We sell interactive pets through toy shops and online, and next year's lead item is a voice-trained toy bulldog puppy for children from five up. It should learn twelve spoken tricks, feel a stroke on its head, notice things in its way, light its eyes and talk back. It walks on its four legs, steers, sits and lies down, and stays in a pose without eating the cells. A 20 g toy bone comes with it. The child sets one of the twelve tricks on the bone and puts it in the puppy's mouth, and the puppy does that trick.

Plan for 100,000 a year. It has to fit in 250 x 160 x 225 mm (long, wide, high) and weigh no more than 600 g with cells. It runs at 6 V on ordinary AA cells, which a child mustn't reach without a tool. I'd like at least 5 cm/s on a hard floor. Children will pull at everything, so whatever stands out must take a brief 90 N, and holding or twisting a leg while it moves mustn't break anything. It lives indoors and gets wiped with a dry cloth. It has to pass EN 71, ASTM F963 and the electric toy standard IEC 62115.

We have it made under contract, and I need it packed at the factory door for about 15 dollars. The maker is a normal toy factory: plush sewing, a paint and pad-printing shop, a toolroom, moulding, ultrasonic welding, board assembly and long hand-assembly lines. Around it are suppliers for die castings, turned parts, stampings, rubber, blow moulding, wire goods, small motors and standard hardware. Please come back with a design that we can tool.

---

## What the brief turns into numbers

Three load cases size the dog:

- **Walking at 600 g.** The weight is 5.9 N, and at worst all of it hangs on the front pair of legs.
- **A 90 N pull** on tail, ears, nose, head or a wheel.
- **A held leg.** 90 N at a front wheel, 77 mm from the shoulder, is 6.9 N m. No toy gear train survives that, so something has to give way.

The price rules out a motor at every joint. It also favours pieces that serve on both sides of the dog.

## Walking without knees

| Choice | Taken | Passed over | Why it loses |
|---|---|---|---|
| Going forward | stiff legs that rock, on one-way wheels | feet that lift | a second joint in each leg, eight in all |
| Motors | two, one for each side | one for all legs | both sides take the same stride, so it can't steer |
| | | a servo for each leg | four geared motors, against the price |
| Reduction | worm and two spur stages | spur gears only | two more stages, and the pose sags with power off |
| Cells | two by two, low in the belly | four in one row | 59 mm wide, where the belly is about 53 mm inside |

As the legs of a side close, the front wheels lock and the hind ones roll up. As they spread, the hind wheels lock and the front ones roll on. Rocking the cranks through 42 degrees takes the wheelbase from about 119 to 167 mm, so an ideal stride is 48 mm, leaving out the few millimetres that a locked wheel rolls on as its leg turns.

The ratchets have eight teeth, so a wheel can slip back by up to 45 degrees before it locks: 10 mm in front and 9 mm behind. The worst stride is therefore about 29 mm. The dog also can't back away from an obstacle; it has to turn.

## One crank for two legs

Each side has a crank of 8.5 mm throw. Two 37.5 mm links lead from its pin to 12.5 mm rockers, one hanging at the shoulder and one standing at the hip, so the two legs swing against each other. A full turn swings each leg by about 86 degrees. No link meets its rocker at less than 45 degrees, so neither can snap over. Walking uses part of the turn; further round, the dog sits and then lies down.

With the legs spread, a front wheel is 69 mm ahead of its shoulder, and the leg turns 0.60 times as fast as the crank. Each crank then needs 5.9 N x 69 mm x 0.60 / 2 = 0.12 N m.

A 130-size motor gives 1.8 mN m rated and 10,000 rpm unloaded. The worm drives 22 teeth, then come 10 to 36 and 8 to 28: 277 to 1. At an estimated 40 per cent efficiency the crank gets 0.2 N m. Under the walking load it turns at about 160 degrees a second. A stride takes 84 degrees, which makes 55 mm/s with the worst stride and 91 mm/s with the ideal one, before the pauses for reversing.

The worm's lead angle is 5.7 degrees (module 0.5 on a 5 mm pitch diameter), which holds a pose only if friction in the greased mesh stays above about 0.09; that isn't shown, and may need a thicker worm. At a stall of 0.45 N m the last wheel's teeth carry 40 N, so that stage has module 0.8 and is 5 mm wide.

## When a child holds a leg

If rocker and leg were one piece, 6.9 N m would put about 550 N on a link. Its eye has 5.1 mm² beside the bore, so it would see over 100 MPa and tear. Each leg therefore has a clutch with 45 degree teeth and a spring. It must hold 0.20 N m (half the weight at 69 mm; 0.23 on rising, at up to 77 mm) and is meant to slip at about 0.27 N m. Its three teeth are unevenly spaced, so the leg clicks back in one place only. It doesn't help sideways: there 90 N at the wheel puts about 60 MPa on the nylon hub's tube, and moist PA6 yields near 50.

Other pulls go into shapes rather than glue:

- **Ears:** a 14 x 4 mm tenon with two steel pins behind the head's wall; 90 N on 41.6 mm² is 2.2 MPa, and the pins bear on it at 5.6 MPa.
- **Tail:** a 19 x 10.2 mm flange behind a rib of the torso; its hollow neck sees 2.6 MPa.
- **Head:** closes under two 14 x 3.2 mm tabs of the collar, at 1 MPa in shear; the collar's own 3.2 mm pins see about 3 MPa.
- **Nose:** a lug on a 3.2 mm pin, at 5.8 MPa in double shear.

## Balance, cells and leads

The head overhangs the shoulders, so the cells lie low and behind them. Their tray is also the chassis: the gearbox stands on it, and both torso halves are screwed to it. Lips beside each plus contact let only a cell's pip through, so a reversed cell makes no contact.

The main board lies above the gearbox. Combs on the right wall keep the battery, left motor and infrared leads clear of the links. One harness passes the neck and a slack lead goes to the jaw; the legs have no wires. Resettable fuses guard the cells and each motor. Indoor use and dry cleaning let us do without seals.

## A bone that the dog can read

The bone's dial clicks through twelve steps and picks one of twelve taps on a ladder of resistors. Three studs under the bone meet three sprung contacts on the tongue. Two posts stop the bone at the right depth, and two ribs key between its studs. The same resistor board also tells where each crank stands, so one board serves three places.

## Materials and processes

At 100,000 a year every plastic piece we make is injection-moulded. Most draft is 0.6 degrees and most shells have 2 mm walls.

| Pieces | Material | Process | What decides it |
|---|---|---|---|
| Shells, gearbox, tray, jaw, bone | ABS | moulded | tough, paints well, takes tapping screws |
| Eyes, chest window | PC | moulded | pass light and infrared |
| Ears, tail, tyres | TPE | moulded | soft, grips |
| Worm and crank wheels, links, clutch rings, paw wheels | acetal | moulded | run against nylon, steel or brass |
| Middle gears, cranks, rockers, hubs, pawls | PA6 | moulded | run against acetal |
| Springs | spring steel | coiled | |
| Tongue contacts, wipers | phosphor bronze | stamped and bent | spring and conduct |
| Boards | FR4 | etched, placed | |

Each plastic gear mesh is acetal on nylon. The two gearbox halves are one piece, turned end for end, and one front wheel fits both sides.

Bought: motors, brass worms, steel pins, cell contacts, speaker, microphone, switch, fuses and screws.

## Closing it up, and opening it again

Gears go onto pins pressed into each gearbox half, and the halves close round the motors. Hubs and links follow outside, and the gearbox drops onto the tray. This chassis goes into the right torso half, with board, switch, tail, back panel and collar, and the left half closes it. The head closes round the collar. Each leg is built apart and held by one hub screw, so it can be changed from outside. A captive screw holds the battery door.

## Against the brief

| Target | Verdict |
|---|---|
| 250 x 160 x 225 mm | met standing: about 220 x 144 x 197 mm; sitting is about 205 mm high, but lying is about 235 mm long before the body tips forward, and must be worked out |
| 600 g with cells | to be added up from the pieces, then tested: 450 g is specified without cells, and they add 92 g, which makes 542 g |
| 6 V, AA, tool to open | met: four in series, one screw |
| 5 cm/s | to be tested: 55 to 91 mm/s before pauses; at worst slip, both reversals of a stride must fit in 0.055 s, or the ratchets need more teeth |
| Steers, sits, lies, holds a pose | to be tested, above all rising from the floor and the worms' grip |
| 90 N pulls | missed sideways at a front wheel, as the next row says; the rest isn't shown until the TPE has a grade and the wheel's hold in paw and leg is worked out; then to be tested |
| Held or twisted leg | missed sideways: the hub needs a stronger core. About the hub, to be tested: the clutch has only 0.07 N m between walking load and slip, and may need a stiffer spring |
| Voice, touch, obstacles, eyes, speech | to be tested, once a speech chip is chosen; the model has none yet |
| Twelve tricks by a 20 g bone | twelve steps provided; bone's mass and contacts to be tested |
| Indoors, wiped dry | met, without seals; a wet cloth would harm it |
| EN 71, ASTM F963, IEC 62115 | to be tested |
| 100,000 a year | moulding suits it; tool capacity to be planned |
| 15 dollars | not costed, which must be done before tooling; two motors, undriven wheels and shared pieces serve it |

design.py (build123d, millimetres) builds the pieces and their assembly, and ends with product, the parts list, where each made piece names the folder of its shop programs. Its other words: bodies: what moves as one, the first standing still; joins: how the copies of a body hold; joints: a tree, each at 0 in the pose drawn; stops: copies that meet at the end of a range; loops: pins that close a linkage; couples: gears, screws, belts and cables; followers: pushed along until they touch; springs: their two ends; cables: drawn only; order: each copy with the way it comes from, and how far; show: about six seconds of the product at work; beside: lies by the product; bends: pressed aside as the other moves; yearly: how many are made in a year; spec: the ratings, loads, sizes and flows of such a product; drives: what moves each axis; tools: tool points with their payload; balances: it walks, flies, swims or balances. Part 1 of 3:

FILE: design.py
"""Robot puppy: a voice-trained toy bulldog. Two motors rock its four legs, and one-way paw wheels turn that into walking.

Sizes are given in the side view: x from nose to tail, y up, z out to the dog's left. SIDE stands that view on the floor.
"""
import functools
import math
from collections import namedtuple

from build123d import *

SIDE = Plane.XZ.location
LEFT, RIGHT = 1, -1
SIDES = (LEFT, RIGHT)
WALL, RIB, DRAFT, GAP, FAR = 2.0, 1.3, 0.6, 0.15, 60
SLOPE = math.tan(math.radians(DRAFT))

# Sculpted bodies are lobes. length: ahead of and behind the centre; full: 2 is an ellipse, 4 nearly square
# (ahead, behind, across); taper: growth of height along, of width along and of width upward.
Lobe = namedtuple("Lobe", "x y length height width tilt full taper", defaults=(0, (2, 2, 2), (0, 0, 0)))
TRUNK = Lobe(26, 58, (73, 72), 38, 36.5, 2, (2, 3.2, 2.4), (0.07, -0.02, 0))
CRANIUM = Lobe(-46, 116, (47, 47.5), 53.5, 51, 0, (2.2, 2.15, 2.15), (-0.07, -0.03, -0.06))
MUZZLE = Lobe(-83, 107, (24, 24), 32, 36, 0, (2.5, 2.5, 2.4), (0, 0.09, -0.16))
CHIN = Lobe(-73, 92, (27.5, 29.5), 21, 30, 0, (2.3, 2.2, 2.1), (0, 0.13, 0))
NOSE = Lobe(0, 0, (9.5, 7), 9.5, 11, 0, (1.9, 2.1, 2.2), (0.08, 0, 0))
EAR = Lobe(0, 0, (54, 54), 23.5, 11.5, 0, (2.1, 2.1, 2.3), (-0.1, -0.12, 0))
HEAD, LOWER_JAW = (CRANIUM, MUZZLE), (CRANIUM, CHIN)

# Tapping screws and their moulded holes
Screw = namedtuple("Screw", "d pilot clear recess boss")
BIG, SMALL, TINY, MICRO = Screw(2.6, 2.1, 2.8, 5.4, 5.2), Screw(2.2, 1.75, 2.4, 4.6, 4.4), Screw(1.7, 1.35, 1.9, 3.6, 3.8), Screw(1.4, 1.1, 1.6, 3, 3.8)
SEAT, PIN, PIN_POST, LUG, LUG_EYE, LUG_HOLE = 1.6, 2.0, 3.9, 2.0, 5.6, 2.2  # a screw's floor; pins and lugs between half shells
STOUT_PIN, STOUT_HOLE, STOUT_EYE = 3.2, 3.4, 7.4  # where a child's pull on the head or the nose is carried
WASHER_HEAD, WASHER_SCREW, RIVET_GRIP, RIVET_HEAD, RIVET_HOLE = 6.0, 4.5, 1.8, 1.2, 2.1

# Torso
SHOULDER, HIP = (-2, 67), (75, 67)
VEST_RISE = 0.7
VEST_EDGE = [(18.5, 102), (21.5, 90), (26, 74), (29, 48), (32, 31), (35, 14)]
ARMHOLE = [(-2, 82), (16, 82), (21.5, 62), (21.5, 35), (-18, 35), (-33, 47), (-22, 65)]
TRAY_SCREWS, TRAY_BOSS_Z = [(60.5, 55.5), (34.5, 31.5), (65.5, 36)], 21
TORSO_PINS = [(-28, 42), (80, 38)]
PANEL_X, PANEL_SIZE, PANEL_FRONT, PANEL_PINS, PANEL_LUG_Z = 27.5, (19, 16), 12, [(15, 88.5), (38.5, 89.5)], 8.2
PANEL_PIN, WEB_DROP = 2.6, 5  # the pins under the back panel, and how far the webs under the crown pad's posts reach
SPINE_HOLE_X, SPINE_HOLE_D = 53, 3
CLIP_X, CLIP_SLOT, CLIP_PITCH, CLIP_DEPTH, CLIP_HEIGHTS = 31, 1.25, 2.7, 4, (50, 65, 79)  # combs that hold the leads on the right wall, outside the links
GRILLE_X, GRILLE = 14.5, [(5, 45), (8.7, 48), (12.4, 44), (16, 40)]  # radius and half angle of each slot
SPEAKER_X, SPEAKER_Y, SPEAKER_D, MIC_X, MIC_Y, MIC_D = 25.5, 92, 20, 41, 94, 7
DOOR_X, DOOR_SIZE, DOOR_SCREW_X, DOOR_SEAT_Y = 38, (70, 31), 67.5, 25.5
TAIL = Plane((83, 90, 0), (math.cos(math.radians(30)), math.sin(math.radians(30)), 0), (0, 0, 1))
TAIL_LENGTH, TAIL_D, TAIL_WELL = 29.5, 12, 14
TAIL_NECK, TAIL_RIB, TAIL_GROOVE, TAIL_FLANGE, TAIL_WINGS = 8, -5, 2, 3, (5.1, 9.5)
DOOR_SCREW, DOOR_THREAD, DOOR_WAIST, DOOR_FLOOR = 6, 2.5, 1.8, 1.2  # the captive screw's length, thread and waist, and the floor under its head
DOOR_WASHER = (5, 2, 0.5)  # outside, bore and thickness of its retaining washer
SWITCH = Plane((-13, 30, 0), (math.cos(math.radians(-17)), math.sin(math.radians(-17)), 0), (0, 0, 1))
SWITCH_SIZE, SWITCH_THROW, SWITCH_PITCH, KNOB, KNOB_LENGTH = (12.7, 6.4, 6.7), 2.2, 4.7, 3.9, 5  # SS12D10G5: its knob stays off the floor when the dog lies
BOARD, BOARD_NOTCH = 1.2, 2
MAIN_AT, MAIN_SIZE, MAIN_RIBS, MAIN_SLOT = (41, 83.6), (50, 36), (-17, 20), 3
MAIN_SOCKETS = {"battery": (4.1, 13.2, 90), "left motor": (14, 13.4, 90), "right motor": (20.6, -10.2, 0), "left position": (2.4, -3.2, 180), "right position": (2.4, 3.2, 180),
                "panel": (-11.7, -14.5, 270), "infrared": (-11.2, 14.5, 90), "head": (-21.6, 0, 180)}  # place on the board and way of the mouth
EYE_SOCKETS, FOIL_PAD, IR_SOCKET = {"neck": (0, -6.6, 270), "tongue": (10, -6.6, 270)}, (0, 7.2), (5.8, 0.6, 90)

# Collar: its own x runs from throat to nape, its z up the neck
NECK_TILT = 35.5
NECK = Plane((-16.5, 73.2, 0), (math.cos(math.radians(NECK_TILT)), math.sin(math.radians(NECK_TILT)), 0), (-math.sin(math.radians(NECK_TILT)), math.cos(math.radians(NECK_TILT)), 0))
COLLAR_BASE, COLLAR_TOP, COLLAR_H, COLLAR_WALL = (37, 28), (35, 27), 11, 1.8
NECK_X, NECK_SIZE, NECK_TAB, NECK_DECK, NECK_FLOOR, NECK_TOP = 3, (11, 9), (14, 2.5, 3.2), (42, 3.2), 2.8, 17.4
TAB_Z = NECK_TOP - NECK_TAB[2]
COLLAR_PINS, COLLAR_WEB = [(-17, -5), (28, -2.9)], [(8, 13), (18, 20)]  # the web of the front post: reach and z of its two steps
WINDOW_SIZE, WINDOW_X, HOOD_D, HOOD_Z = (32, 8.4), -26, 6, 4.6
HOOD_LENGTH, IR_SIZE, IR_DROP, IR_SCREWS = 11.5, (28, 9), -0.5, [(s * 11.5, -2.6) for s in SIDES]

# Head
MOUTH = [(-112, 84.5), (-94, 84.5), (-82.5, 88), (-68, 78), (-46, 73), (-30, 73)]
MOUTH_ROUNDS, LIP_NOTCH = [18, 9, 38, 40], (21, 93.5)  # the notch: its half width and its top
JAW_PIVOT, JAW_PIN, JAW_OPEN, JAW_LUG_Z, JAW_LIP_X, JAW_TAIL_X = (-41, 78.5), 60, 20, 15.5, (-100, -92), -44
PALATE_Y, TONGUE_Y, TONGUE_X, TONGUE_SCREW, STUD_X, STUD_PITCH = 94.5, 81.5, (-93, -62), (-67.5, 9.5), -74.5, 6
LEAF_T, LEAF_W, LEAF_ROOT, LEAF_BENDS, GUARD = 0.15, 4, (-3, 2.5), [(33, 0.5, 11.8), (-110, 1.2, 3)], (-88, 6.7)  # each bend: angle, radius, the straight after it
TONGUE_T, TONGUE_W = RIVET_GRIP - LEAF_T, 32
BONE_STOP, BONE_STOP_D, BONE_STOP_H = (-80.4, 13.3), 3.2, 11.9  # two posts on the tongue
BONE_KEY = [(-92.3, 1), (-83.8, 1), (-83.8, 5.9), (-85.2, 7.6), (-90.2, 8.9), (-92.3, 7.4)]  # the ribs that rise into the bone's pocket
BITE, BITE_Z = [(-94, PALATE_Y), (-84.5, 85)], 10.5  # the ramps under the palate, and how far from the seam they begin
SPRING_WIRE, SPRING_COIL, SPRING_PITCH, SPRING_TURNS, SPRING_LEGS = 0.8, 2.6, 1, 4.75, (26, 18)
JAW_WEB_Z = JAW_LUG_Z + LUG / 2 + 0.6  # where the webs of the hinge's posts begin, clear of the jaw's lugs
SPRING_LUG_Z, SLEEVE = 4, (3.9, 5.6)  # the coil lies on a sleeve between two lugs of the jaw
HEAD_SCREWS = [((-17, 107), LEFT, -18), ((-96, 101.5), RIGHT, -9), ((-10, 128), RIGHT, -8)]  # place, side of its head, z where its posts meet
HEAD_PINS, PLUG_Z = [(-74, 156), (-9, 101)], 21.5
PAD_X, PAD_SIZE, PAD_PINS, FOIL_Y, FOIL_D = -49, (13.5, 17), [(-58.5, 161.5), (-39.5, 161.5)], 166.6, 11
PAD_SEAT_Y, PAD_RIB_Z = PAD_PINS[0][1] + 2.2, 10.5  # the top of the webs under the crown pad, and how far out its ribs lie on them
EYE_AIM, EYE_D, EYE_RISE, EYE_FLANGE, EYE_WALL = (-83, 140.5, 28.3), 21.6, 3.4, -4.4, 1.3
NOSE_AT, NOSE_PIN = Plane((-100.5, 125.5, 0), (0.42, 0.91, 0), (-0.91, 0.42, 0)), -5.5
EAR_AT = Plane((-38.5, 149.5, 28.7), (0.155, 0.846, 0.511), (0.981, -0.193, 0.022))
EAR_WALL, EAR_FLOOR = 3.6, 55
EAR_TENON, EAR_TENON_Z, EAR_TENON_LENGTH = 14, (5, 9), 11
EAR_SEAT, EAR_PIN, EAR_PIN_PITCH = 4.8, 12, 7  # two pins through the tenon lie on ribs so far under the skin
EYE_BOARD_AT, EYE_BOARD_SIZE, EYE_BOARD_RIBS = (-59, 137), (68, 20), (-6, 6)

# Legs. seam: z of the parting at the lobe's centre; splay: its slope; ankle: a point and the direction of the paw's joint
Leg = namedtuple("Leg", "pivot outer inner seam splay ankle wheel wheel_d tread screws pins heel")
FORE_LOBE = Lobe(-43, 27.5, (29.8, 69.5), 22, 17, 47.5, (1.7, 3.7, 2.6), (-0.08, -0.05, 0))
HIND_LOBE = Lobe(73.5, 30, (22.5, 54), 23.5, 15.5, 88, (2.3, 4.3, 2.45), (-0.32, -0.1, 0))
FORE = Leg(SHOULDER, FORE_LOBE, FORE_LOBE._replace(width=16.5, taper=(-0.08, -0.1, 0)), 55, 0.07, (-55, 14, 47.5),
           (-56.3, 13), 26, 3, ((-38, 26),), ((-33, 59), (-13, 39)), None)
HIND = Leg(HIP, HIND_LOBE, HIND_LOBE._replace(width=17, taper=(-0.32, -0.05, 0)), 55.5, 0.06, (78.5, 13.5, 100),
           (79, 11), 22, 4.4, ((78, 34), (72, 47)), ((59, 28), (66, 59), (84, 58)), Lobe(83.5, 10, (8, 8), 12, 8.5, 88, (2.4, 2.2, 2.2)))
CAP_SEAM = (73, 54, 87)
TREAD_BLOCKS, TYRE_KEYS = 28, 7
TYRE_KEY = (1.4, 2.2)  # diameter and length of the ribs on the rim, and of their pockets in the tyre
CHEEK, RATCHET, RATCHET_TEETH, HIND_RIM, WHEEL_PIN = (4.2, 6.2), (4.2, 5), 8, 17, 14
PAWL_ANGLE, PAWL_PEGS, PAWL_PEG, PAWL_ROOT, PAWL_Z = 55, [(11.5, 5.4), (15.1, 5.4)], 1.6, 3.8, (2.4, 4.2)
PAWL_ARM, PAWL_HINGE, PAWL_PRESS = (1.6, 1.5), (4.2, 0.6), 0.2  # the arm's width and depth; its hinge's length and thickness; its preload

# Drive, about the middle of the gearbox
DRIVE = ((SHOULDER[0] + HIP[0]) / 2, SHOULDER[1])
HALF_SPAN = (HIP[0] - SHOULDER[0]) / 2
FINE, PINION, WHEEL, WORM_TEETH, SHIFT = 0.5, 10, 36, 22, 0.4
COARSE, LAST_PINION, LAST_WHEEL = 0.8, 8, 28
STAGES = [(LAST_WHEEL, LAST_PINION), (WHEEL, PINION)]
WORM_D, WORM_LENGTH = 5, 8
CRANK_AT = (0, 2)
MIDDLE_DROP = 1
MIDDLE_AT = (-math.sqrt((COARSE * (LAST_PINION + LAST_WHEEL) / 2) ** 2 - MIDDLE_DROP ** 2), CRANK_AT[1] - MIDDLE_DROP)
WORM_WHEEL_Y = (FINE * WORM_TEETH + WORM_D) / 2
WORM_WHEEL_AT = (MIDDLE_AT[0] - math.sqrt((FINE * (PINION + WHEEL) / 2) ** 2 - (WORM_WHEEL_Y - MIDDLE_AT[1]) ** 2), WORM_WHEEL_Y)
MOTOR_X, MOTOR_SIZE, WORM_Z = -30.2, (25, 20, 15), 2.4
CASE_Z, CASE_WALL, CASE_FLOOR, CASE_ROOF, CASE_END = (11.9, 13.4), 1.5, 10.1, 14.6, 51
CASE_TIP = MOTOR_SIZE[0] - MOTOR_X + CASE_WALL + 0.2
CASE_SCREWS, CASE_EARS, CASE_PEG_X, CASE_PEG = [(24, -7.5), (35, 14)], (47, -21), 16, 3
WORM_WHEEL_Z, MIDDLE_Z, CRANK_WHEEL_Z = (-1.5, 2, 11.7), (3, 8.7, 11.7), (3.3, 8.3)
GEAR_PIN, GEAR_PIN_TOP, CRANK_AXLE = 20, 14.6, 26
GATE_RINGS = {"crank wheel": 4.95, "middle gear": 4, "worm wheel": 3.4, "front wheel": 2.4}  # three gates lie on each of these radii
THROW, ROCKER, LINK, CRANK_ANGLE = 8.5, 12.5, 37.5, 277  # a link meets its rocker at 45 degrees at least
CRANK_SHAFT, CRANK_FLATS, CRANK_PIN, CRANK_DISC, LINK_EYE = 6, (-2, 2.4), 4.4, 23.2, 7.2
STAKE = (6.3, 0.6, 0.8)  # the staked head's diameter and height, and the stub that it is formed from
ARM_Z, LINK_T, HIP_LINK_Z, SHOULDER_LINK_Z = (13.6, 15.7), 2, 16.8, 19
ROCKER_D, ROCKER_Z, ROCKER_W, ROCKER_STEP, ROCKER_END = 8.6, 8.2, 6.6, (7.5, 10.5), 1.8
CLUTCH_D, CLUTCH_BORE, CLUTCH_Z, CLUTCH_EAR, SKIRT_Z = 10.4, 8.4, (17.7, 22.2, 24), 3, 21.9  # the ring's floor, and the foot and top of its ears
CLUTCH_TEETH, CLUTCH_TOOTH, CLUTCH_FLANK = (0, 80, 200), (3, 0.9), 45  # the teeth's uneven angles, their foot and height
STEM, STEM_Z, HUB_D, HUB_FLANGE_D, HUB_FLANGE, HUB_END, DOG = 5.2, 10.2, 11.7, 14.5, (25.5, 27), 48, 3
HUB_SWELL = 0.1  # the nylon hub is moulded so much smaller, for it swells in room air
CLUTCH_SPRING = round(HUB_FLANGE[0] - CLUTCH_Z[0], 1)
BEARING_D, BEARING_Z = 15.6, (27.1, 37.3)
DISC_D, DISC_T, DISC_EARS, DISC_LEADS, WIPER_GAP = 23, 0.8, [(13, -6.5), (13, 6.5)], [(-2, 9.4), (-6.4, 7.1)], 1.8
WIPER_T, WIPER_W, WIPER_ROOT, WIPER_KNEE, WIPER_FINGERS, WIPER_BEND, WIPER_BEND_R = 0.15, 1.2, -2.5, -2, (4.6, 7.6), 16, 0.5
WIPER_SPOON = (-46, 0.7)  # the bend that turns a finger's end away from the board, and the straight after it
WIPER_SCREW, WIPER_PEG, WIPER_PEG_D = (-4.6, 4), (-4.6, 7), 1.3
WIPER_BASE = [(-6.6, 2.2), (WIPER_ROOT, 2.2), (WIPER_ROOT, 8.5), (-5.4, 8.5), (-6.6, 7.2)]

# Battery tray
CELL_LENGTH, CELL_PITCH, CONTACT_T, CONTACT_W, CONTACT_NECK, TAG = 50.3, 14.8, 0.3, 8.6, 3, (2.4, 5.5)
PLUS_REACH, SPRING_REACH, SLOT_T, LIP_REACH, LIP_GAP = 1.1, 5.2, 0.5, 1.8, 6.4  # from the wall: only a cell's pip gets between the lips to a plus contact
RIBBON, FUSE, FUSE_X, SPRING_PRESS = (8, 0.1), (9, 2.6, 0.5), 0.8, 0.2  # the fuse's diameter, thickness and legs
TRAY_AT, TRAY_WALL, TRAY_RIM, TRAY_ROOF, TRAY_SIDE = (33, 39), 1.5, 27.3, 53.7, 15
NUT_Y, NUT_LIP = TRAY_RIM + 2, (3.6, 0.7, 1)  # the lip over the nut: its hole and height, and the rim that it is formed from
BAY = CELL_LENGTH + PLUS_REACH + SPRING_REACH
CLUTCH_COIL, DETENT_COIL = (8, 1), (2.8, 0.3)  # outside and wire diameters of the coil springs

# Bone: it lies flat, z up
BONE_AT, BONE_TURN = (2, 1), 35
KNUCKLE, KNUCKLE_D, BONE_BAR, BONE_H, BONE_WALL, BONE_JOINT = (32.3, 8), 20.5, 23, 9, 1.5, 3.1
DIAL_D, DIAL_Z, DIAL_POST, STEPS = 33, (9.2, 13), 5, 12
BONE_SCREW_X, BONE_STUD_Y, DETENT_X, BALL, BALL_Z, DETENT_FLOOR, DETENT_SPRING = 31, -7, -14.3, 3, 8.28, 1.5, 5.75


# ---------------------------------------------------------------- forms that many pieces share
def polar(radius, angle, about=(0, 0)):
    return about[0] + radius * math.cos(math.radians(angle)), about[1] + radius * math.sin(math.radians(angle))


def bearing(a, b):
    return math.degrees(math.atan2(b[1] - a[1], b[0] - a[0]))


def facing(x, y, angle):
    """A plane in the side view whose y points along angle."""
    return Plane((x, y, 0), (*polar(1, angle - 90), 0), (0, 0, 1))


def spot(plane, x, y=0, z=0):
    """Where a point of that plane lies in the side view."""
    return tuple(plane.from_local_coords((x, y, z)))[:2]


def rod(at, d, z0, z1):
    return Solid.make_cylinder(d / 2, abs(z1 - z0), Plane((*at, min(z0, z1))))


def post(at, d, tip, root):
    """A boss or a cored hole along z: d across at its tip, with draft toward its root."""
    return Solid.make_cone(d / 2, d / 2 + abs(root - tip) * SLOPE, abs(root - tip), Plane((*at, tip), z_dir=(0, 0, root - tip)))


def funnel(at, d, z, way, depth=0.4):
    """The lead-in of a hole whose mouth at z looks that way."""
    return Solid.make_cone(d / 2 - 0.1, d / 2 + depth, depth + 0.1, Plane((*at, z - way * (depth + 0.1)), z_dir=(0, 0, way)))


def rib(a, b, thick, tip, root):
    """A rib from a to b: so thick at its tip, with draft toward its root."""
    plane = Plane(((a[0] + b[0]) / 2, (a[1] + b[1]) / 2, 0), (b[0] - a[0], b[1] - a[1], 0), (0, 0, 1))
    grow = 2 * abs(root - tip) * SLOPE
    return Solid.make_loft([Wire.make_rect(math.dist(a, b) + g, thick + g, plane.offset(z)) for z, g in ((tip, 0), (root, grow))], ruled=True)


def block(xs, ys, zs, plane=Plane.XY):
    return plane * Solid.make_box(*(abs(b - a) for a, b in (xs, ys, zs)), Plane((min(xs), min(ys), min(zs))))


def oval(x, sizes, z0, z1, plane=Plane.XY, top=None):
    """An elliptic column, or with top a cone."""
    low, high = (Wire(Edge.make_ellipse(*s, Plane((x, 0, z)))) for s, z in ((sizes, z0), (top or sizes, z1)))
    return plane * (Solid.make_loft([low, high], ruled=True) if top else Solid.extrude(Face(low), (0, 0, z1 - z0)))


PLAN = Plane((0, 0, 0), (1, 0, 0), (0, 1, 0))  # the view from above: its z is the height


def gauge(lobe, x, y, z):
    """Under 1 inside the lobe, over 1 outside."""
    c, s = polar(1, lobe.tilt)
    u, v = (x - lobe.x) * c + (y - lobe.y) * s, ((y - lobe.y) * c - (x - lobe.x) * s) / lobe.height
    run, along, across = 2 * u / sum(lobe.length), lobe.full[u > 0], lobe.full[2]
    w = z / lobe.width / math.exp(lobe.taper[1] * run + lobe.taper[2] * v)
    girth = (abs(v / math.exp(lobe.taper[0] * run)) ** across + abs(w) ** across) ** (1 / across)
    return max(0.01, (abs(u / lobe.length[u > 0]) ** along + girth ** along) ** (1 / along))


def on_skin(lobes, origin, way, blend=60):
    """Where a ray from inside meets the blended lobes, and the normal there."""
    def level(x, y, z):
        return sum(gauge(lobe, x, y, z) ** -blend for lobe in lobes)
    (ox, oy, oz), (dx, dy, dz), near, far = origin, way.normalized(), 0, 2 * FAR
    while far - near > 1e-5:
        t = (near + far) / 2
        x, y, z = ox + t * dx, oy + t * dy, oz + t * dz
        near, far = (t, far) if level(x, y, z) > 1 else (near, t)
    slope = [level(x - i, y - j, z - k) - level(x + i, y + j, z + k) for i, j, k in ((0.1, 0, 0), (0, 0.1, 0), (0, 0, 0.1))]
    return Vector(x, y, z), Vector(slope).normalized()


def contour(lobes, rise, inset=0.0, splay=0.0, base=None):
    """A ring round the lobes, inset under their surface: their outline at a rise of 0, their top at 90.
    splay slopes the outline's plane; base (origin, x direction, z direction) gives another plane than the side view's."""
    first = lobes[0]
    middles = [Vector(polar((lobe.length[1] - lobe.length[0]) / 2, lobe.tilt, lobe)) for lobe in lobes]
    plane = Plane(*base) if base else Plane(sum(middles) / len(lobes), (*polar(1, first.tilt), 0), (0, 0, 1))
    top = plane.z_dir if base else middles[0] + Vector(0, 0, first.width) - plane.origin
    axes = [on_skin(lobes[:1], plane.origin, way)[0] - plane.origin for way in (plane.x_dir, plane.y_dir, top)]
    spokes, (flat, up) = 48 if len(lobes) == 1 else 112, polar(1, rise)

    def point(turn):
        c, s = polar(flat, turn)
        at, normal = on_skin(lobes, plane.origin, axes[0] * c + axes[1] * s + axes[2] * up)
        at -= (normal if rise else normal - plane.z_dir * normal.dot(plane.z_dir)) * inset
        at -= Vector(normal.X, normal.Y) * abs(at.Z) * SLOPE * bool(rise)  # draft from the seam
        return at - Vector(0, 0, splay * (at - Vector(first.x, first.y)).dot(plane.x_dir))
    return Vertex(point(0)) if rise == 90 else Wire(Edge.make_spline([point(360 * i / spokes) for i in range(spokes)], periodic=True, parameters=list(range(spokes + 1))))


@functools.cache
def skin(lobes, inset=0.0, splay=0.0, base=None):
    """The half of the lobes over their outline, lofted ring by ring."""
    rings = 24 if len(lobes) == 1 else 60
    return Solid.make_loft([contour(lobes, 90 * k / rings, inset, splay, base) for k in range(rings + 1)])


def mirrored(part):
    with BuildPart() as other:
        add(part)
        mirror(about=Plane.XY, mode=Mode.REPLACE)
    return other.part


def pilot(at, screw, mouth, floor):
    """The cored hole that a tapping screw cuts its thread in."""
    return post(at, screw.pilot - 2 * abs(floor - mouth) * SLOPE, floor, mouth)


def screw_tube(at, tip, screw=BIG, root=FAR):
    """The tube in which a screw's head lies sunk, and its holes."""
    return post(at, screw.recess + 2.6, tip, root), [post(at, screw.recess, tip + SEAT, root), rod(at, screw.clear, tip - 1, tip + SEAT)]


def screw_post(at, tip, depth, screw=BIG, root=FAR):
    """The boss that a screw bites into, and its holes."""
    return post(at, screw.boss, tip, root), [pilot(at, screw, tip, tip + depth), funnel(at, screw.pilot, tip, -1, 0.3)]


def pin(at, z0, z1, d=PIN - 0.05):
    """A locating pin from z0 to its pointed tip at z1."""
    way, lead = math.copysign(1, z1 - z0), 0.8 if d > 3 else 0.4
    return post(at, d, z1 - way * lead, z0).fuse(Solid.make_cone(d / 2, d / 2 - 0.75 * lead, lead, Plane((*at, z1 - way * lead), z_dir=(0, 0, way))))


def socket(at, z, d=PIN):
    return [post(at, d + 0.03, z + 3.5, z - 1), funnel(at, d + 0.1, z, -1, 0.2)]


def blade(x, z, tip, root):
    """The room of a lug that stands along y, with draft on both faces."""
    return PLAN * rib((x - FAR / 2, -z), (x + FAR / 2, -z), LUG - 0.1, tip, root)


def lug(at, top, z=0.0, eye=LUG_EYE):
    """A blade across z that hangs from top down to an eye round at."""
    (x, y), r = at, eye / 2
    with BuildPart() as hanger:
        with BuildSketch(Plane.XY.offset(z)):
            Polygon((x - r, y), (x + r, y), (x + r + top * SLOPE, y + top), (x - r - top * SLOPE, y + top), align=None)
            with Locations(at):
                Circle(r)
        extrude(amount=LUG, both=True)
        add(blade(x, z, y - r - 1, y + top + 1), mode=Mode.INTERSECT)
    return hanger.part


def beyond(joint, way):
    """All that lies over (+1) or under (-1) a joint (x, y, direction) across a half shell, with draft."""
    return facing(*joint) * block((-FAR, FAR), (0, way * 2 * FAR), (-FAR, FAR)).rotate(Axis.X, way * DRAFT)


def flats(d, ys, z0, z1):
    return rod((0, 0), d, z0, z1) & block((-d, d), ys, (z0, z1))


def teeth(module, count, shift=0.0, backlash=0.06):
    """The outline of an involute wheel with round roots, with a tooth on +x."""
    pressure, pitch = math.radians(20), module * count / 2
    base, root, tip = pitch * math.cos(pressure), pitch + module * (shift - 1.25), pitch + module * (shift + 0.9)
    foot = root + 0.25 * module
    start = max(base, foot)

    def flank(r, middle, side):
        roll = math.acos(min(1, base / r))
        half = (math.pi / 2 + 2 * shift * math.tan(pressure) - backlash / module) / count + math.tan(pressure) - pressure - math.tan(roll) + roll
        return polar(r, middle + side * math.degrees(half))
    edges = []
    for middle in (360 * k / count for k in range(count)):
        for side in (-1, 1):
            edges.append(Edge.make_three_point_arc(*(flank(r, middle, side) for r in (start, (start + tip) / 2, tip))))
            if start > foot:
                edges.append(Edge.make_line(flank(start, middle, side), polar(foot, bearing((0, 0), flank(start, middle, side)))))
        edges.append(Edge.make_line(flank(tip, middle, -1), flank(tip, middle, 1)))
        first, last = (polar(foot, bearing((0, 0), flank(start, m, s))) for m, s in ((middle, 1), (middle + 360 / count, -1)))
        edges.append(Edge.make_three_point_arc(first, polar(root, middle + 180 / count), last))
    face = Face(Wire(edges))
    return face if face.normal_at().Z > 0 else -face


def coil(outer, wire, length):
    """A coil spring at its fitted length."""
    with BuildPart() as spring:
        with BuildSketch():
            Circle(outer / 2)
            Circle(outer / 2 - wire, mode=Mode.SUBTRACT)
        extrude(amount=length)
    return spring.part


def rocker_pin(pivot, crank_angle=CRANK_ANGLE):
    """Where a link meets its rocker. The shoulder's hangs down and the hip's stands up, so the two legs of a side close and spread."""
    crank = polar(THROW, crank_angle, (DRIVE[0] + CRANK_AT[0], DRIVE[1] + CRANK_AT[1]))
    span = math.dist(pivot, crank)
    spread = math.degrees(math.acos((ROCKER ** 2 + span ** 2 - LINK ** 2) / (2 * ROCKER * span)))
    return polar(ROCKER, bearing(pivot, crank) - spread, pivot)


def rocker_angle(pivot, crank_angle=CRANK_ANGLE):
    return bearing(pivot, rocker_pin(pivot, crank_angle))


# ---------------------------------------------------------------- torso
TRUNK_WHOLE = ((-10, TRUNK.y, 0), (0, 0, 1), (1, 0, 0))  # both sides of the trunk in one, for the back panel and the door
CASE_MOUNTS = [(DRIVE[0] + s * CASE_EARS[0], DRIVE[1] + CASE_EARS[1]) for s in (-1, 1)]
TORSO_SCREWS = [*((at, TRAY_BOSS_Z) for at in TRAY_SCREWS), *((at, CASE_Z[1]) for at in CASE_MOUNTS)]


def above_neck(height=0.0):
    return block((-FAR, FAR), (-FAR, FAR), (height, height + FAR), NECK)


def neck_joint(height=0.0):
    return (*spot(NECK, 0, 0, height), NECK_TILT + 90)


@functools.cache
def vest():
    """The vest's outline, drawn through the torso from the side."""
    with BuildPart() as cut:
        with BuildSketch(Plane.XY.offset(-FAR)):
            with BuildLine():
                Spline(*VEST_EDGE)
                Polyline(VEST_EDGE[-1], (-FAR, VEST_EDGE[-1][1]), (-FAR, VEST_EDGE[0][1]), VEST_EDGE[0])
            make_face()
            with BuildSketch(mode=Mode.SUBTRACT) as armhole:
                Polygon(*ARMHOLE[::-1], align=None)
                fillet(armhole.vertices(), 9)
        extrude(amount=2 * FAR)
    return cut.part


def door_outline(gap=0.0):
    """Its ends lean in from the seam, for the torso's draft."""
    x, z = (size / 2 - gap for size in DOOR_SIZE)
    with BuildPart() as cut:
        with BuildSketch(PLAN) as outline:
            with Locations((DOOR_X, 0)):
                Polygon((x, 0), (x - z * SLOPE, z), (z * SLOPE - x, z), (-x, 0), (z * SLOPE - x, -z), (x - z * SLOPE, -z), align=None)
            fillet(outline.vertices().filter_by(lambda v: abs(v.Y) > 1), 2 - gap)
        extrude(amount=TRAY_RIM + 1.5)
    return cut.part


def panel_outline(gap=0.0, floor=SPEAKER_Y - 1):
    return oval(PANEL_X, [s - gap for s in PANEL_SIZE], floor, SPEAKER_Y + 10, PLAN)


def torso_seam_cuts():
    """What the two halves leave open between them: panel, door, tail, the small hole in the spine and the switch's knob."""
    along_tail = Plane(TAIL.origin, z_dir=TAIL.x_dir)
    return [panel_outline(), door_outline(), along_tail * rod((0, 0), TAIL_WELL, TAIL_RIB + TAIL_GROOVE + 0.1, 10), along_tail * rod((0, 0), TAIL_NECK + 0.1, TAIL_RIB - 2, TAIL_RIB + TAIL_GROOVE + 0.1),
            PLAN * rod((SPINE_HOLE_X, 0), SPINE_HOLE_D, SPEAKER_Y, SPEAKER_Y + 10), block([s * (KNOB / 2 + SWITCH_THROW / 2 + 0.4) for s in SIDES], (-9, 0), (-KNOB / 2 - 0.3, KNOB / 2 + 0.3), SWITCH)]


TORSO_JOINTS = [*((at, 0, PIN) for at in TORSO_PINS), *((spot(NECK, x, 0, z), LUG / 2 + 0.1, STOUT_PIN) for x, z in COLLAR_PINS)]


def clip_z(y):
    """Where the torso's wall lies behind the clip at that height."""
    return on_skin((TRUNK,), Vector(CLIP_X, y), Vector(0, 0, 1))[0].Z - WALL


def lead_clips():
    """Each comb has three slots, whose draft wedges the leads."""
    teeth_x = [CLIP_X + CLIP_PITCH * (k - 1.5) for k in range(4)]
    return [rib((x, y - 2), (x, y + 2), CLIP_PITCH - CLIP_SLOT, clip_z(y) - CLIP_DEPTH, clip_z(y) + WALL) for x in teeth_x for y in CLIP_HEIGHTS]


def torso_shell(side):
    """Built on +z."""
    tubes = [screw_tube(at, z) for at, z in TORSO_SCREWS]
    board_x, board_edge = [MAIN_AT[0] + x for x in MAIN_RIBS], MAIN_SIZE[1] / 2 - BOARD_NOTCH
    length, height, width = SWITCH_SIZE
    web_z = PANEL_LUG_Z + LUG / 2 + 0.2
    inside = [*(tube for tube, _ in tubes), *(post(at, PIN_POST + d - PIN, z, FAR) for at, z, d in TORSO_JOINTS),
              *(rib(*(spot(NECK, COLLAR_PINS[0][0], 0, COLLAR_PINS[0][1] - drop) for drop in (0, reach)), RIB + 0.2, z, FAR) for reach, z in COLLAR_WEB),
              rib(*(spot(NECK, COLLAR_PINS[1][0] + run, 0, COLLAR_PINS[1][1] + 1) for run in (0, 12)), 2 * WALL + 0.6, web_z, FAR),
              *(rib(at, polar(20, bearing((at[0] / 2 + TRUNK.x / 2, TRUNK.y), at), at), RIB, 0.5, FAR) for at in TORSO_PINS),
              *(post(at, BEARING_D, BEARING_Z[0], FAR) for at in (SHOULDER, HIP)),
              *(post(at, PIN_POST + PANEL_PIN - PIN, PANEL_LUG_Z + LUG / 2 + 0.1, FAR) for at in PANEL_PINS),
              *(rib((x, y), (x, y + 10), RIB + 0.2, PANEL_LUG_Z + LUG / 2 + 0.6, FAR) for x, y in PANEL_PINS), *(lead_clips() if side == RIGHT else ()),
              *(rib((x, MAIN_AT[1] - 1.6), (x, MAIN_AT[1] + BOARD + 1.6), RIB, board_edge - 1.4, FAR) for x in board_x),
              rib(spot(TAIL, TAIL_RIB + TAIL_GROOVE / 2, -5.6), spot(TAIL, TAIL_RIB + TAIL_GROOVE / 2, 14), TAIL_GROOVE - 0.1, 0, FAR),
              *(rib(spot(SWITCH, end * (length / 2 + 0.1), -8), spot(SWITCH, end * (length / 2 + 0.1), height + 1.6), WALL, 0, FAR) for end in (-1, 1))]
    slots = [block((-length / 2, length / 2), (0, height + 0.05), (0, width / 2 + 0.05), SWITCH),
             *(block((x - 2, x + 2), (MAIN_AT[1], MAIN_AT[1] + BOARD + 0.1), (0, board_edge + 0.05)) for x in board_x),
             block((0, PANEL_FRONT + 1), (SPEAKER_Y - 1.5, 2 * FAR), (0, web_z))]  # the wall ends bluntly between the neck and the panel, under the collar
    with BuildPart() as half:
        add(skin((TRUNK,)))
        add(skin((TRUNK,), -VEST_RISE) & vest())
        add([post(at, BEARING_D, BEARING_Z[1], BEARING_Z[0] + 1) for at in (SHOULDER, HIP)])
        add([skin((TRUNK,), WALL).cut(*inside), *slots], mode=Mode.SUBTRACT)
        add([*torso_seam_cuts(), beyond(neck_joint(), 1), *(hole for _, holes in tubes for hole in holes)], mode=Mode.SUBTRACT)
        add([hole for at in (SHOULDER, HIP) for hole in (post(at, HUB_D + 0.15, HUB_END, BEARING_Z[0] - 1), funnel(at, HUB_D + 0.5, BEARING_Z[0], -1, 0.3))], mode=Mode.SUBTRACT)
        add(post(HIP, HUB_FLANGE_D + 0.6, BEARING_Z[0], HUB_FLANGE[0]), mode=Mode.SUBTRACT)  # room for the hub's flange in the rump's wall
        add([pin(at, PANEL_LUG_Z + LUG, PANEL_LUG_Z - LUG / 2, PANEL_PIN - 0.05) for at in PANEL_PINS])
    return half.part


def with_pins(shell, joints):
    """A right half: the lugs are hung on its pins, which go on into the left half."""
    with BuildPart() as half:
        add(shell)
        add([pin(at, z + 0.5, -z - 3, d - 0.05) for at, z, d in joints])
    return half.part


def with_sockets(shell, joints):
    with BuildPart() as half:
        add(shell)
        add([hole for joint in joints for hole in socket(*joint)], mode=Mode.SUBTRACT)
    return half.part


def make_left_torso():
    return with_sockets(torso_shell(LEFT), TORSO_JOINTS)


def make_right_torso():
    return mirrored(with_pins(torso_shell(RIGHT), TORSO_JOINTS))


def grille():
    with BuildPart() as cut:
        with BuildSketch(PLAN.offset(SPEAKER_Y + 0.9)):
            for radius, angle in GRILLE:
                SlotArc(Edge.make_circle(radius, Plane((GRILLE_X, 0, 0)), -angle, angle), 1.7)
            with Locations((MIC_X, 0)):
                Circle(0.8)
        extrude(amount=8)
    return cut.part


def make_back_panel():
    """It carries the speaker under its slots and the microphone under its pinhole."""
    seats = [(SPEAKER_X, SPEAKER_Y, SPEAKER_D), (MIC_X, MIC_Y, MIC_D)]
    with BuildPart() as under:
        add([PLAN * post((x, 0), d + 2.4, y - 2.5, y + 8) for x, y, d in seats])
        add([lug(at, 10, s * PANEL_LUG_Z) for at in PANEL_PINS for s in SIDES])
        add([PLAN * post((x, 0), d + 0.05, y, y - 3) for x, y, d in seats], mode=Mode.SUBTRACT)
        add([PLAN * post((x, 0), d - 1.6, y + 10, y) for x, y, d in seats], mode=Mode.SUBTRACT)
    with BuildPart() as panel:
        add(skin((TRUNK,), base=TRUNK_WHOLE))
        add(skin((TRUNK,), -VEST_RISE, base=TRUNK_WHOLE) & vest())
        add(panel_outline(GAP, MAIN_AT[1]), mode=Mode.INTERSECT)
        add(skin((TRUNK,), WALL, base=TRUNK_WHOLE) - under.part, mode=Mode.SUBTRACT)
        add([above_neck(-0.05), block((0, PANEL_FRONT), (0, 2 * FAR), (-FAR, FAR)), grille(), *(rod(at, PANEL_PIN + 0.2, -FAR, FAR) for at in PANEL_PINS)], mode=Mode.SUBTRACT)
    return panel.part


def make_battery_door():
    """The screw's thread is driven once through a nylon washer behind the boss, which then keeps it by its waist."""
    front, screw = DOOR_X - DOOR_SIZE[0] / 2 + GAP, (DOOR_SCREW_X, 0)
    cells = [Plane.YZ * rod((CELL_ROWS[0], s * CELL_PITCH / 2), CELL_PITCH - 0.2, 0, 2 * FAR) for s in SIDES]  # two ribs cradle the lower cells
    inside = [PLAN * post(screw, 8, TRAY_RIM, 15), *((PLAN * rib((x, -13.5), (x, 13.5), RIB, TRAY_RIM, 15)).cut(*cells) for x in (TRAY_AT[0] - 15, TRAY_AT[0] + 15))]
    with BuildPart() as door:
        add(skin((TRUNK,), base=TRUNK_WHOLE))
        add(door_outline(GAP), mode=Mode.INTERSECT)
        add(skin((TRUNK,), WALL, base=TRUNK_WHOLE).cut(*inside), mode=Mode.SUBTRACT)
        with BuildSketch():  # the tab that hooks over the belly's edge
            Polygon((front - 3, 25.1), (front, 24.6), (front, 23.4), (front + 1.8, 23.4), (front + 1.8, 26.3), (front - 3, 26.3), align=None)
        extrude(amount=4, both=True)
        add([PLAN * post(screw, 5.5, DOOR_SEAT_Y, 15), PLAN * rod(screw, 2.7, DOOR_SEAT_Y, TRAY_RIM), PLAN * rod(screw, DOOR_WASHER[0] - 0.08, DOOR_SEAT_Y + DOOR_FLOOR, TRAY_RIM)], mode=Mode.SUBTRACT)
    return door.part


def make_tail():
    """Along x. Its groove sits in a rib of each torso half, and a wide oval flange lies behind them."""
    r, tip, neck, root, face = TAIL_D / 2, 5.3, TAIL_NECK / 2, TAIL_RIB - TAIL_FLANGE, TAIL_RIB - 0.1
    with BuildPart() as tail:
        with BuildSketch():
            with BuildLine():
                Polyline((root, 0), (root, neck), (TAIL_RIB + TAIL_GROOVE + 0.1, neck), (TAIL_RIB + TAIL_GROOVE + 0.3, r), (4, r))
                RadiusArc((4, r), (TAIL_LENGTH - tip, tip), -300)
                RadiusArc((TAIL_LENGTH - tip, tip), (TAIL_LENGTH, 0), tip)
                Line((TAIL_LENGTH, 0), (root, 0))
            make_face()
        revolve(axis=Axis.X)
        with BuildSketch(Plane.YZ.offset(root)):
            Ellipse(*TAIL_WINGS)
        extrude(amount=face - root)
        with BuildSketch():
            Polygon((root, 0), (TAIL_LENGTH - 2.6, 0), (TAIL_LENGTH - 4.5, 1.9), (root, 2.3), align=None)
        revolve(axis=Axis.X, mode=Mode.SUBTRACT)
    return tail.part


def collar_band(inset=0.0, z0=0.0, z1=COLLAR_H):
    sizes = [[a + (b - a) * z / COLLAR_H - inset for a, b in zip(COLLAR_BASE, COLLAR_TOP)] for z in (z0, z1)]
    return oval(0, sizes[0], z0, z1, top=sizes[1])


def window_cut(gap=0.0):
    return rib((-FAR, 0), (WINDOW_X, 0), WINDOW_SIZE[0] - 2 * gap, WINDOW_SIZE[1] - gap / 3, 0)


def neck_tube(inset=0.0):
    """Its outside, or inset its bore; the draft of both runs upward."""
    return oval(NECK_X, [s - inset + 0.1 for s in NECK_SIZE], COLLAR_H - 4, NECK_TOP, top=[s - inset for s in NECK_SIZE])


def under_tabs(z0, z1):
    """The room beside the neck, as far out as its two tabs."""
    return rib((NECK_X, -NECK_SIZE[1] - NECK_TAB[1]), (NECK_X, NECK_SIZE[1] + NECK_TAB[1]), NECK_TAB[0], z1, z0)


def make_collar():
    """The neck ring: its lugs are pinned in the torso, and the head closes under the two tabs of its tube."""
    deck = rib((NECK_X, -FAR), (NECK_X, FAR), NECK_DECK[0], COLLAR_H - NECK_DECK[1], COLLAR_H)  # thicker round the tube
    with BuildPart() as collar:
        add(collar_band())
        add([under_tabs(0, TAB_Z), window_cut()], mode=Mode.SUBTRACT)
        add([neck_tube(), under_tabs(TAB_Z, NECK_TOP)])
        add([collar_band(COLLAR_WALL, -1, COLLAR_H - COLLAR_WALL) - deck, neck_tube(COLLAR_WALL)], mode=Mode.SUBTRACT)
        add([Plane.XZ * (lug(at, COLLAR_H - 1 - at[1], eye=STOUT_EYE) - rod(at, STOUT_HOLE, -LUG, LUG)) for at in COLLAR_PINS])
    return collar.part


AHEAD = NECK.to_local_coords(NECK.origin - Vector(1, 0, 0))  # level and forward, in the collar
HOOD_TIP = Vector((COLLAR_BASE[0] - COLLAR_TOP[0]) * HOOD_Z / COLLAR_H - COLLAR_BASE[0], 0, HOOD_Z)
IR_AT = Plane(HOOD_TIP - AHEAD * HOOD_LENGTH, (0, 1, 0), AHEAD)  # the face of the infrared board: it stands upright, and looks out under the chin


def make_chest_window():
    """It passes infrared, and carries the board behind it. Its z is the beam."""
    with BuildPart() as window:
        add(IR_AT.to_local_coords(collar_band() & window_cut(GAP)))
        add(IR_AT.to_local_coords(collar_band(COLLAR_WALL, -1)).cut(*(post(at, TINY.boss, 0, HOOD_LENGTH) for at in IR_SCREWS)), mode=Mode.SUBTRACT)
        add([post(at, TINY.boss, 0, HOOD_LENGTH) & IR_AT.to_local_coords(collar_band(COLLAR_WALL / 2, -10)) for at in IR_SCREWS])
        add([rod((0, 0), HOOD_D + 0.1, 0, 2 * HOOD_LENGTH), *(pilot(at, TINY, 0, 4.2) for at in IR_SCREWS)], mode=Mode.SUBTRACT)
    return window.part


def make_sensor_hood():
    """It keeps the emitter's light from the receiver beside it, and ends flush with the window."""
    with BuildPart() as hood:
        add(post((0, 0), HOOD_D - 0.2, HOOD_LENGTH + 3, 0) & IR_AT.to_local_coords(collar_band(0, -10)))
        add([post((0, 0), 3.7, HOOD_LENGTH, 0) & IR_AT.to_local_coords(collar_band(1.2, -10)), rod((0, 0), 1.4, 0, 2 * HOOD_LENGTH)], mode=Mode.SUBTRACT)
    return hood.part


# ---------------------------------------------------------------- head
HEAD_WHOLE = ((-72, CRANIUM.y, 0), (0, 0, 1), (1, 0, 0))  # both sides of the crown in one, for the pad
JAW_BOWL = ((-45, CHIN.y, 0), (1, 0, 0), (0, -1, 0))
HEAD_MIDDLE = Vector(CRANIUM.x, CRANIUM.y)
EYE_SPOT, EYE_WAY = on_skin(HEAD, HEAD_MIDDLE, Vector(EYE_AIM) - HEAD_MIDDLE)
EYE_AT = Plane(EYE_SPOT, z_dir=EYE_WAY)
EAR_ROOT = EAR_AT.to_local_coords(on_skin(HEAD, EAR_AT.from_local_coords((0, 0, sum(EAR_TENON_Z) / 2)), EAR_AT.x_dir)[0]).X
EAR_PINS = [(EAR_ROOT - EAR_SEAT - PIN / 2, s * EAR_PIN_PITCH / 2) for s in SIDES]


def mouth_line():
    """All that lies under the line of the mouth, in the side view."""
    with BuildSketch() as line:
        Polygon(*[*MOUTH, (MOUTH[-1][0], 40), (MOUTH[0][0], 40)][::-1], align=None)
        for corner, radius in zip(MOUTH[1:], MOUTH_ROUNDS):
            fillet(line.vertices().sort_by_distance(corner)[0], radius)
    return line.sketch


def under_upper_lip():
    """The head's lip rises from the seam, for draft."""
    return Solid.extrude(mouth_line().face().translate((0, -2 * SLOPE, -1)), (0, 2 * FAR * SLOPE, FAR))


def lip_notch():
    half, top = LIP_NOTCH
    with BuildPart() as cut:
        with BuildSketch(Plane.YZ.offset(MOUTH[0][0])) as notch:
            Polygon((MOUTH[0][1] - 1, -half - 2), (top, 0), (MOUTH[0][1] - 1, half + 2), align=None)
            fillet(notch.vertices().sort_by(Axis.X)[-1], 9)
        extrude(amount=JAW_LIP_X[1] - MOUTH[0][0])
    return cut.part


def under_lower_lip():
    """The lower lip stands up behind the notch of the upper one."""
    with BuildPart() as cut:
        with BuildSketch() as line:
            add(mouth_line())
            Polygon((MOUTH[0][0], 84), (JAW_LIP_X[1], 84), (JAW_LIP_X[0], CHIN.y), (MOUTH[0][0], CHIN.y), align=None)
        extrude(amount=FAR, both=True)
    return cut.part


def behind_jaw():
    """What the collar takes up when the jaw is wide open."""
    return above_neck(COLLAR_H - FAR).rotate(Axis((*JAW_PIVOT, 0), (0, 0, 1)), -JAW_OPEN)


def ear_slot(gap=0.0):
    return block((EAR_ROOT - 6, EAR_ROOT + 3), (-EAR_TENON / 2 - gap, EAR_TENON / 2 + gap), (EAR_TENON_Z[0] - gap, EAR_TENON_Z[1] + gap), EAR_AT)


def ear_seats():
    """A rib on each side of the slot, for the ear's pins to lie on."""
    outside = block((EAR_ROOT - EAR_SEAT, FAR), (-FAR, FAR), (-FAR, FAR), EAR_AT)
    return [rib(*(spot(EAR_AT, EAR_ROOT - EAR_SEAT, y, z) for y in (-FAR, FAR)), RIB, 0, FAR) & outside for z in (EAR_TENON_Z[0] - 2.4, EAR_TENON_Z[1] + 2.4)]


def jaw_webs(floor):
    """A jaw that is forced against its stop lifts the hinge off the collar. These tie each post to the palate and to the neck's floor."""
    palate = polar((PALATE_Y - JAW_PIVOT[1]) / math.cos(math.radians(NECK_TILT)), NECK_TILT + 90, JAW_PIVOT)
    return [rib(JAW_PIVOT, palate, RIB - 0.2, JAW_WEB_Z, FAR), rib(JAW_PIVOT, spot(NECK, -11, 0, floor), WALL + 0.4, JAW_WEB_Z, FAR)]

def bite_ramp():
    """It leads the bone in, and ends flush with the upper lip. It bears on the dial over the studs, so that the jaw's spring presses the contacts."""
    return rib(*BITE, RIB, BITE_Z, FAR)


def eye_hole():
    return EYE_AT * rod((0, 0), EYE_D + 0.2, -7, 4)


def pad_outline(gap=0.0, floor=PAD_SEAT_Y):
    return oval(PAD_X, [s - gap for s in PAD_SIZE], floor, FOIL_Y + 10, PLAN)


def head_seam_cuts():
    """What the two halves leave open between them: crown pad, lip, neck and nose."""
    return [pad_outline(), lip_notch(), oval(NECK_X, [s + 0.15 for s in NECK_SIZE], COLLAR_H - 1, NECK_TOP, NECK),
            NOSE_AT * Solid.extrude(Face(contour((NOSE,), 0, -0.1)), (0, 0, 8)).translate((0, 0, -1.5))]


HEAD_JOINTS = [*((at, 0, PIN) for at in HEAD_PINS), *((at, LUG / 2 + 0.1, PIN) for at in PAD_PINS), (spot(NOSE_AT, 0, 0, NOSE_PIN), LUG / 2 + 0.1, STOUT_PIN)]


def head_shell(side):
    """Built on +z."""
    screws = [(at, z if side == owner else -z, side == owner) for at, owner, z in HEAD_SCREWS]
    bosses = [screw_tube(at, z) if sunk else screw_post(at, z, 12) for at, z, sunk in screws]
    floor = TAB_Z - NECK_FLOOR / 2 - 0.25
    board_y, board_edge = [EYE_BOARD_AT[1] + y for y in EYE_BOARD_RIBS], EYE_BOARD_SIZE[0] / 2 - BOARD_NOTCH
    inside = [*(boss for boss, _ in bosses), *(post(at, PIN_POST + d - PIN, z, FAR) for at, z, d in HEAD_JOINTS),
              *(rib(spot(NOSE_AT, 0, 0, NOSE_PIN - 5), spot(NOSE_AT, 0, 0, out), RIB + 0.2, z, FAR) for out, z in ((NOSE_PIN, LUG / 2 + 4), (NOSE.width, NOSE.height + 0.6))),
              *(rib((x, y - WEB_DROP), (x, y + 10), RIB, LUG / 2 + 0.6, FAR) for x, y in PAD_PINS), *ear_seats(),
              post(JAW_PIVOT, 4.4, JAW_LUG_Z + LUG / 2 + 0.15, FAR), *jaw_webs(floor),
              rib((MOUTH[0][0], PALATE_Y), (JAW_PIVOT[0] - SPRING_COIL - SPRING_WIRE / 2, PALATE_Y), RIB - 0.2, 0, FAR), bite_ramp(),
              rib(spot(NECK, -12.5, 0, floor), spot(NECK, 45, 0, floor), NECK_FLOOR, 0, FAR),
              *(rib((EYE_BOARD_AT[0] - BOARD - 1.6, y), (EYE_BOARD_AT[0] + 1.6, y), RIB, board_edge - 1.4, FAR) for y in board_y)]
    slots = [block((EYE_BOARD_AT[0] - BOARD - 0.1, EYE_BOARD_AT[0]), (y - 2, y + 2), (0, board_edge + 0.05)) for y in board_y]
    with BuildPart() as half:
        add(skin(HEAD))
        add([skin(HEAD, WALL).cut(*inside), *slots], mode=Mode.SUBTRACT)
        add([screw_tube(at, z, root=0)[0] for at, z, sunk in screws if sunk])
        add([under_upper_lip(), beyond(neck_joint(COLLAR_H), -1), *head_seam_cuts(), eye_hole(), ear_slot(0.1),
             *(hole for _, holes in bosses for hole in holes), post(JAW_PIVOT, PIN + 0.03, JAW_PIN / 2 + 0.2, 0)], mode=Mode.SUBTRACT)
    return half.part


def make_left_head():
    return with_sockets(head_shell(LEFT), HEAD_JOINTS)


def make_right_head():
    return mirrored(with_pins(head_shell(RIGHT), HEAD_JOINTS))


def make_muzzle_plug():
    """It hides the one screw that is in the face."""
    at, _, tip = HEAD_SCREWS[1]
    with BuildPart() as plug:
        add(post(at, BIG.recess - 0.12, tip + SEAT, FAR) & block((-2 * FAR, 0), (0, 2 * FAR), (PLUG_Z, FAR)))
        add(skin(HEAD, 0.3), mode=Mode.INTERSECT)
        add(post(at, 2.8, FAR, PLUG_Z) & skin(HEAD, WALL), mode=Mode.SUBTRACT)
        mirror(about=Plane.XY, mode=Mode.REPLACE)
    return plug.part


def make_jaw():
    (x, y), (screw_x, screw_z), lugs_z = JAW_PIVOT, TONGUE_SCREW, (SPRING_LUG_Z, JAW_LUG_Z)
    with BuildPart() as inside:
        with BuildSketch(*(Plane.XY.offset(z) for z in lugs_z)):
            Polygon((x - 27, 60), (x + 3, 60), (x + LUG_EYE / 2, y), (x - 1, y + 2.6), (x - 27, y - 5), align=None)
            with Locations(JAW_PIVOT):
                Circle(LUG_EYE / 2)
        extrude(amount=LUG, both=True)
        add(Compound([blade(x, z, y + LUG_EYE / 2 + 1, 55) for z in lugs_z]), mode=Mode.INTERSECT)
        mirror(about=Plane.XY)
        add([PLAN * post((screw_x, s * screw_z), SMALL.boss, TONGUE_Y, 60) for s in SIDES])
        add(PLAN * rib((TONGUE_X[0] + 3, -9), (TONGUE_X[0] + 3, 9), RIB, TONGUE_Y, 60))
    with BuildPart() as jaw:
        add(skin(LOWER_JAW, base=JAW_BOWL))
        add(under_lower_lip(), mode=Mode.INTERSECT)
        add([skin(LOWER_JAW, WALL, base=JAW_BOWL), block((JAW_TAIL_X, 0), (40, 100), (-FAR, FAR))], mode=Mode.SUBTRACT)
        add(inside.part & skin(LOWER_JAW, WALL / 2, base=JAW_BOWL))
        add([behind_jaw(), rod(JAW_PIVOT, LUG_HOLE, -FAR, FAR)], mode=Mode.SUBTRACT)
        add([PLAN * pilot((screw_x, s * screw_z), SMALL, TONGUE_Y, TONGUE_Y - 7) for s in SIDES], mode=Mode.SUBTRACT)
    return jaw.part


def make_tongue():
    """The plate in the jaw. Its ribs guard the three contacts. The bone is pushed in until the corners beside its dial meet two posts, and the inner ribs then key into its pocket."""
    (crest, height), lines = GUARD, [(k + 0.5) * STUD_PITCH for k in (-2, -1, 0, 1)]
    with BuildPart() as guards:
        with BuildSketch(Plane.XZ):
            Polygon((crest - 2.5, 1), (STUD_X - 1, 1), (STUD_X - 1, TONGUE_T + 1), (crest, height), (crest - 1.5, height), align=None)
        extrude(amount=FAR, both=True)
        add(Compound([rib((TONGUE_X[0], y), (STUD_X, y), RIB, height + 1, 0) for y in lines]), mode=Mode.INTERSECT)
    with BuildPart() as keys:
        with BuildSketch(Plane.XZ):
            Polygon(*BONE_KEY, align=None)
        extrude(amount=FAR, both=True)
        add(Compound([rib((TONGUE_X[0], y), (STUD_X, y), RIB + 0.1, BONE_STOP_H, 0) for y in lines[1:3]]), mode=Mode.INTERSECT)
    with BuildPart() as tongue:
        with BuildSketch():
            with Locations((sum(TONGUE_X) / 2, 0)):
                RectangleRounded(TONGUE_X[1] - TONGUE_X[0], TONGUE_W, 9)
            with Locations([(STUD_X, k * STUD_PITCH) for k in (-1, 0, 1)]):
                Circle(RIVET_HOLE / 2, mode=Mode.SUBTRACT)
            with Locations([(TONGUE_SCREW[0], s * TONGUE_SCREW[1]) for s in SIDES]):
                Circle(SMALL.clear / 2, mode=Mode.SUBTRACT)
        extrude(amount=TONGUE_T)
        add([guards.part, keys.part, *(pin((BONE_STOP[0], s * BONE_STOP[1]), 1, BONE_STOP_H, BONE_STOP_D) for s in SIDES)])
    return tongue.part


def make_tongue_contact():
    """Along x from its rivet, y up. The bone's stud presses its crest down by 1 mm."""
    heading = 0
    with BuildPart() as leaf:
        with BuildLine():
            straight = Line(*((x, LEAF_T / 2) for x in LEAF_ROOT))
            for angle, radius, length in LEAF_BENDS:
                bend = JernArc(straight @ 1, straight % 1, radius + LEAF_T / 2, angle)
                heading += angle
                straight = PolarLine(bend @ 1, length, heading)
        with BuildSketch(Plane.YZ.offset(LEAF_ROOT[0])):
            Rectangle(LEAF_T, LEAF_W, align=(Align.MIN, Align.CENTER))
        sweep()
        add(PLAN * rod((0, 0), RIVET_HOLE, 0, LEAF_T), mode=Mode.SUBTRACT)
    return leaf.part


def make_jaw_spring():
    """About z. One leg lifts the tongue from under it, and the other leans on the palate's edge."""
    with BuildPart() as spring:
        with BuildLine():
            turns = Helix(SPRING_PITCH, SPRING_PITCH * SPRING_TURNS, SPRING_COIL)
            Line((SPRING_COIL, -SPRING_LEGS[1]), turns @ 0)
            Line(turns @ 1, turns @ 1 + Vector(polar(SPRING_LEGS[0], 360 * SPRING_TURNS + 90)))
        with BuildSketch(Plane.XZ.offset(SPRING_LEGS[1])):
            with Locations((SPRING_COIL, 0)):
                Circle(SPRING_WIRE / 2)
        sweep()
    return spring.part


def make_nose():
    """A web across its hollow spreads a pull from the lug."""
    with BuildPart() as nose:
        add(skin((NOSE,)))
        add(skin((NOSE,), WALL + 0.2).cut(Plane.XZ * blade(0, 0, NOSE_PIN - STOUT_EYE / 2 - 1, NOSE.width - 1.4) & block((-FAR, FAR), (-FAR, FAR), (0.5, FAR))), mode=Mode.SUBTRACT)
        add(Plane.XZ * (lug((0, NOSE_PIN), NOSE.width - 2.4 - NOSE_PIN, eye=STOUT_EYE) - rod((0, NOSE_PIN), STOUT_HOLE, -LUG, LUG)))
    return nose.part


def make_crown_pad():
    """The touch foil lies on the flat under it. A rib across each lug lies on the head's webs, and carries a press on the pad's edge."""
    ribs = [PLAN * rib((x, -PAD_RIB_Z), (x, PAD_RIB_Z), RIB - 0.2, PAD_SEAT_Y + 0.1, FOIL_Y + 5) for x, _ in PAD_PINS]
    inside = [*(lug(at, 10) for at in PAD_PINS), *ribs, PLAN * rod((PAD_X, 0), FOIL_D + 1, FOIL_Y, FOIL_Y + 5)]
    with BuildPart() as pad:
        add(skin((CRANIUM,), base=HEAD_WHOLE))
        add(pad_outline(GAP, FOIL_Y - 12), mode=Mode.INTERSECT)
        add(skin((CRANIUM,), WALL, base=HEAD_WHOLE).cut(*inside), mode=Mode.SUBTRACT)
        add([rod(at, LUG_HOLE, -LUG, LUG) for at in PAD_PINS], mode=Mode.SUBTRACT)
    return pad.part


def make_eye():
    """A translucent dome that goes in from inside the head."""
    r, flange, wall = EYE_D / 2, EYE_FLANGE, EYE_WALL
    with BuildPart() as eye:
        with BuildSketch(Plane.XZ):
            with BuildLine():
                Polyline((r - wall, -1.6), (r - wall + 0.1, flange - wall), (r + wall, flange - wall), (r + wall, flange), (r + 0.06, flange), (r, -0.9))
                TangentArc((0, EYE_RISE), (r, -0.9), tangent=(1, 0))
                TangentArc((0, EYE_RISE - wall), (r - wall, -1.6), tangent=(1, 0))
                Line((0, EYE_RISE), (0, EYE_RISE - wall))
            make_face()
        revolve(axis=Axis.Z)
    return eye.part


@functools.cache
def make_left_ear():
    """Along x, its back toward +z: a scoop with a round rim. Its tenon slips through a slot in the head, and is pinned inside."""
    crown, middle, half, rises = EAR_AT.to_local_coords(skin(HEAD, -0.03)), EAR_AT.to_local_coords(HEAD_MIDDLE), EAR_TENON / 2, range(0, 91, 5)
    rim = [contour((EAR,), 0, EAR_WALL / 2 + across).translate((0, 0, -out)) for across, out in (polar(EAR_WALL / 2, angle) for angle in range(30, 180, 30))]
    with BuildPart() as tenon:
        with BuildSketch(Plane.XY.offset(EAR_TENON_Z[0])):
            tip, root = EAR_ROOT - EAR_TENON_LENGTH, EAR_ROOT + 1.5
            Polygon((tip, 1.5 - half), (tip + 2, -half), (root, -half), (root, half), (tip + 2, half), (tip, half - 1.5), align=None)
            with Locations(EAR_PINS):
                Circle(PIN / 2 - 0.1, mode=Mode.SUBTRACT)
        extrude(amount=EAR_TENON_Z[1] - EAR_TENON_Z[0])
    with BuildPart() as ear:
        add(Solid.make_loft([*(contour((EAR,), rise, EAR_WALL) for rise in rises[::-1]), *rim, *(contour((EAR,), rise) for rise in rises)]))
        add(skin((EAR,), EAR_WALL / 2) & Solid.make_sphere(EAR_FLOOR, Plane((middle.X, middle.Y, EAR.width), z_dir=(0, 1, 0), x_dir=(-1, 0, 0))))
        add([crown, block((-FAR, -10), (-FAR, FAR), (-5, FAR))], mode=Mode.SUBTRACT)
        add(tenon.part)
    return ear.part


def make_right_ear():
    return mirrored(make_left_ear())
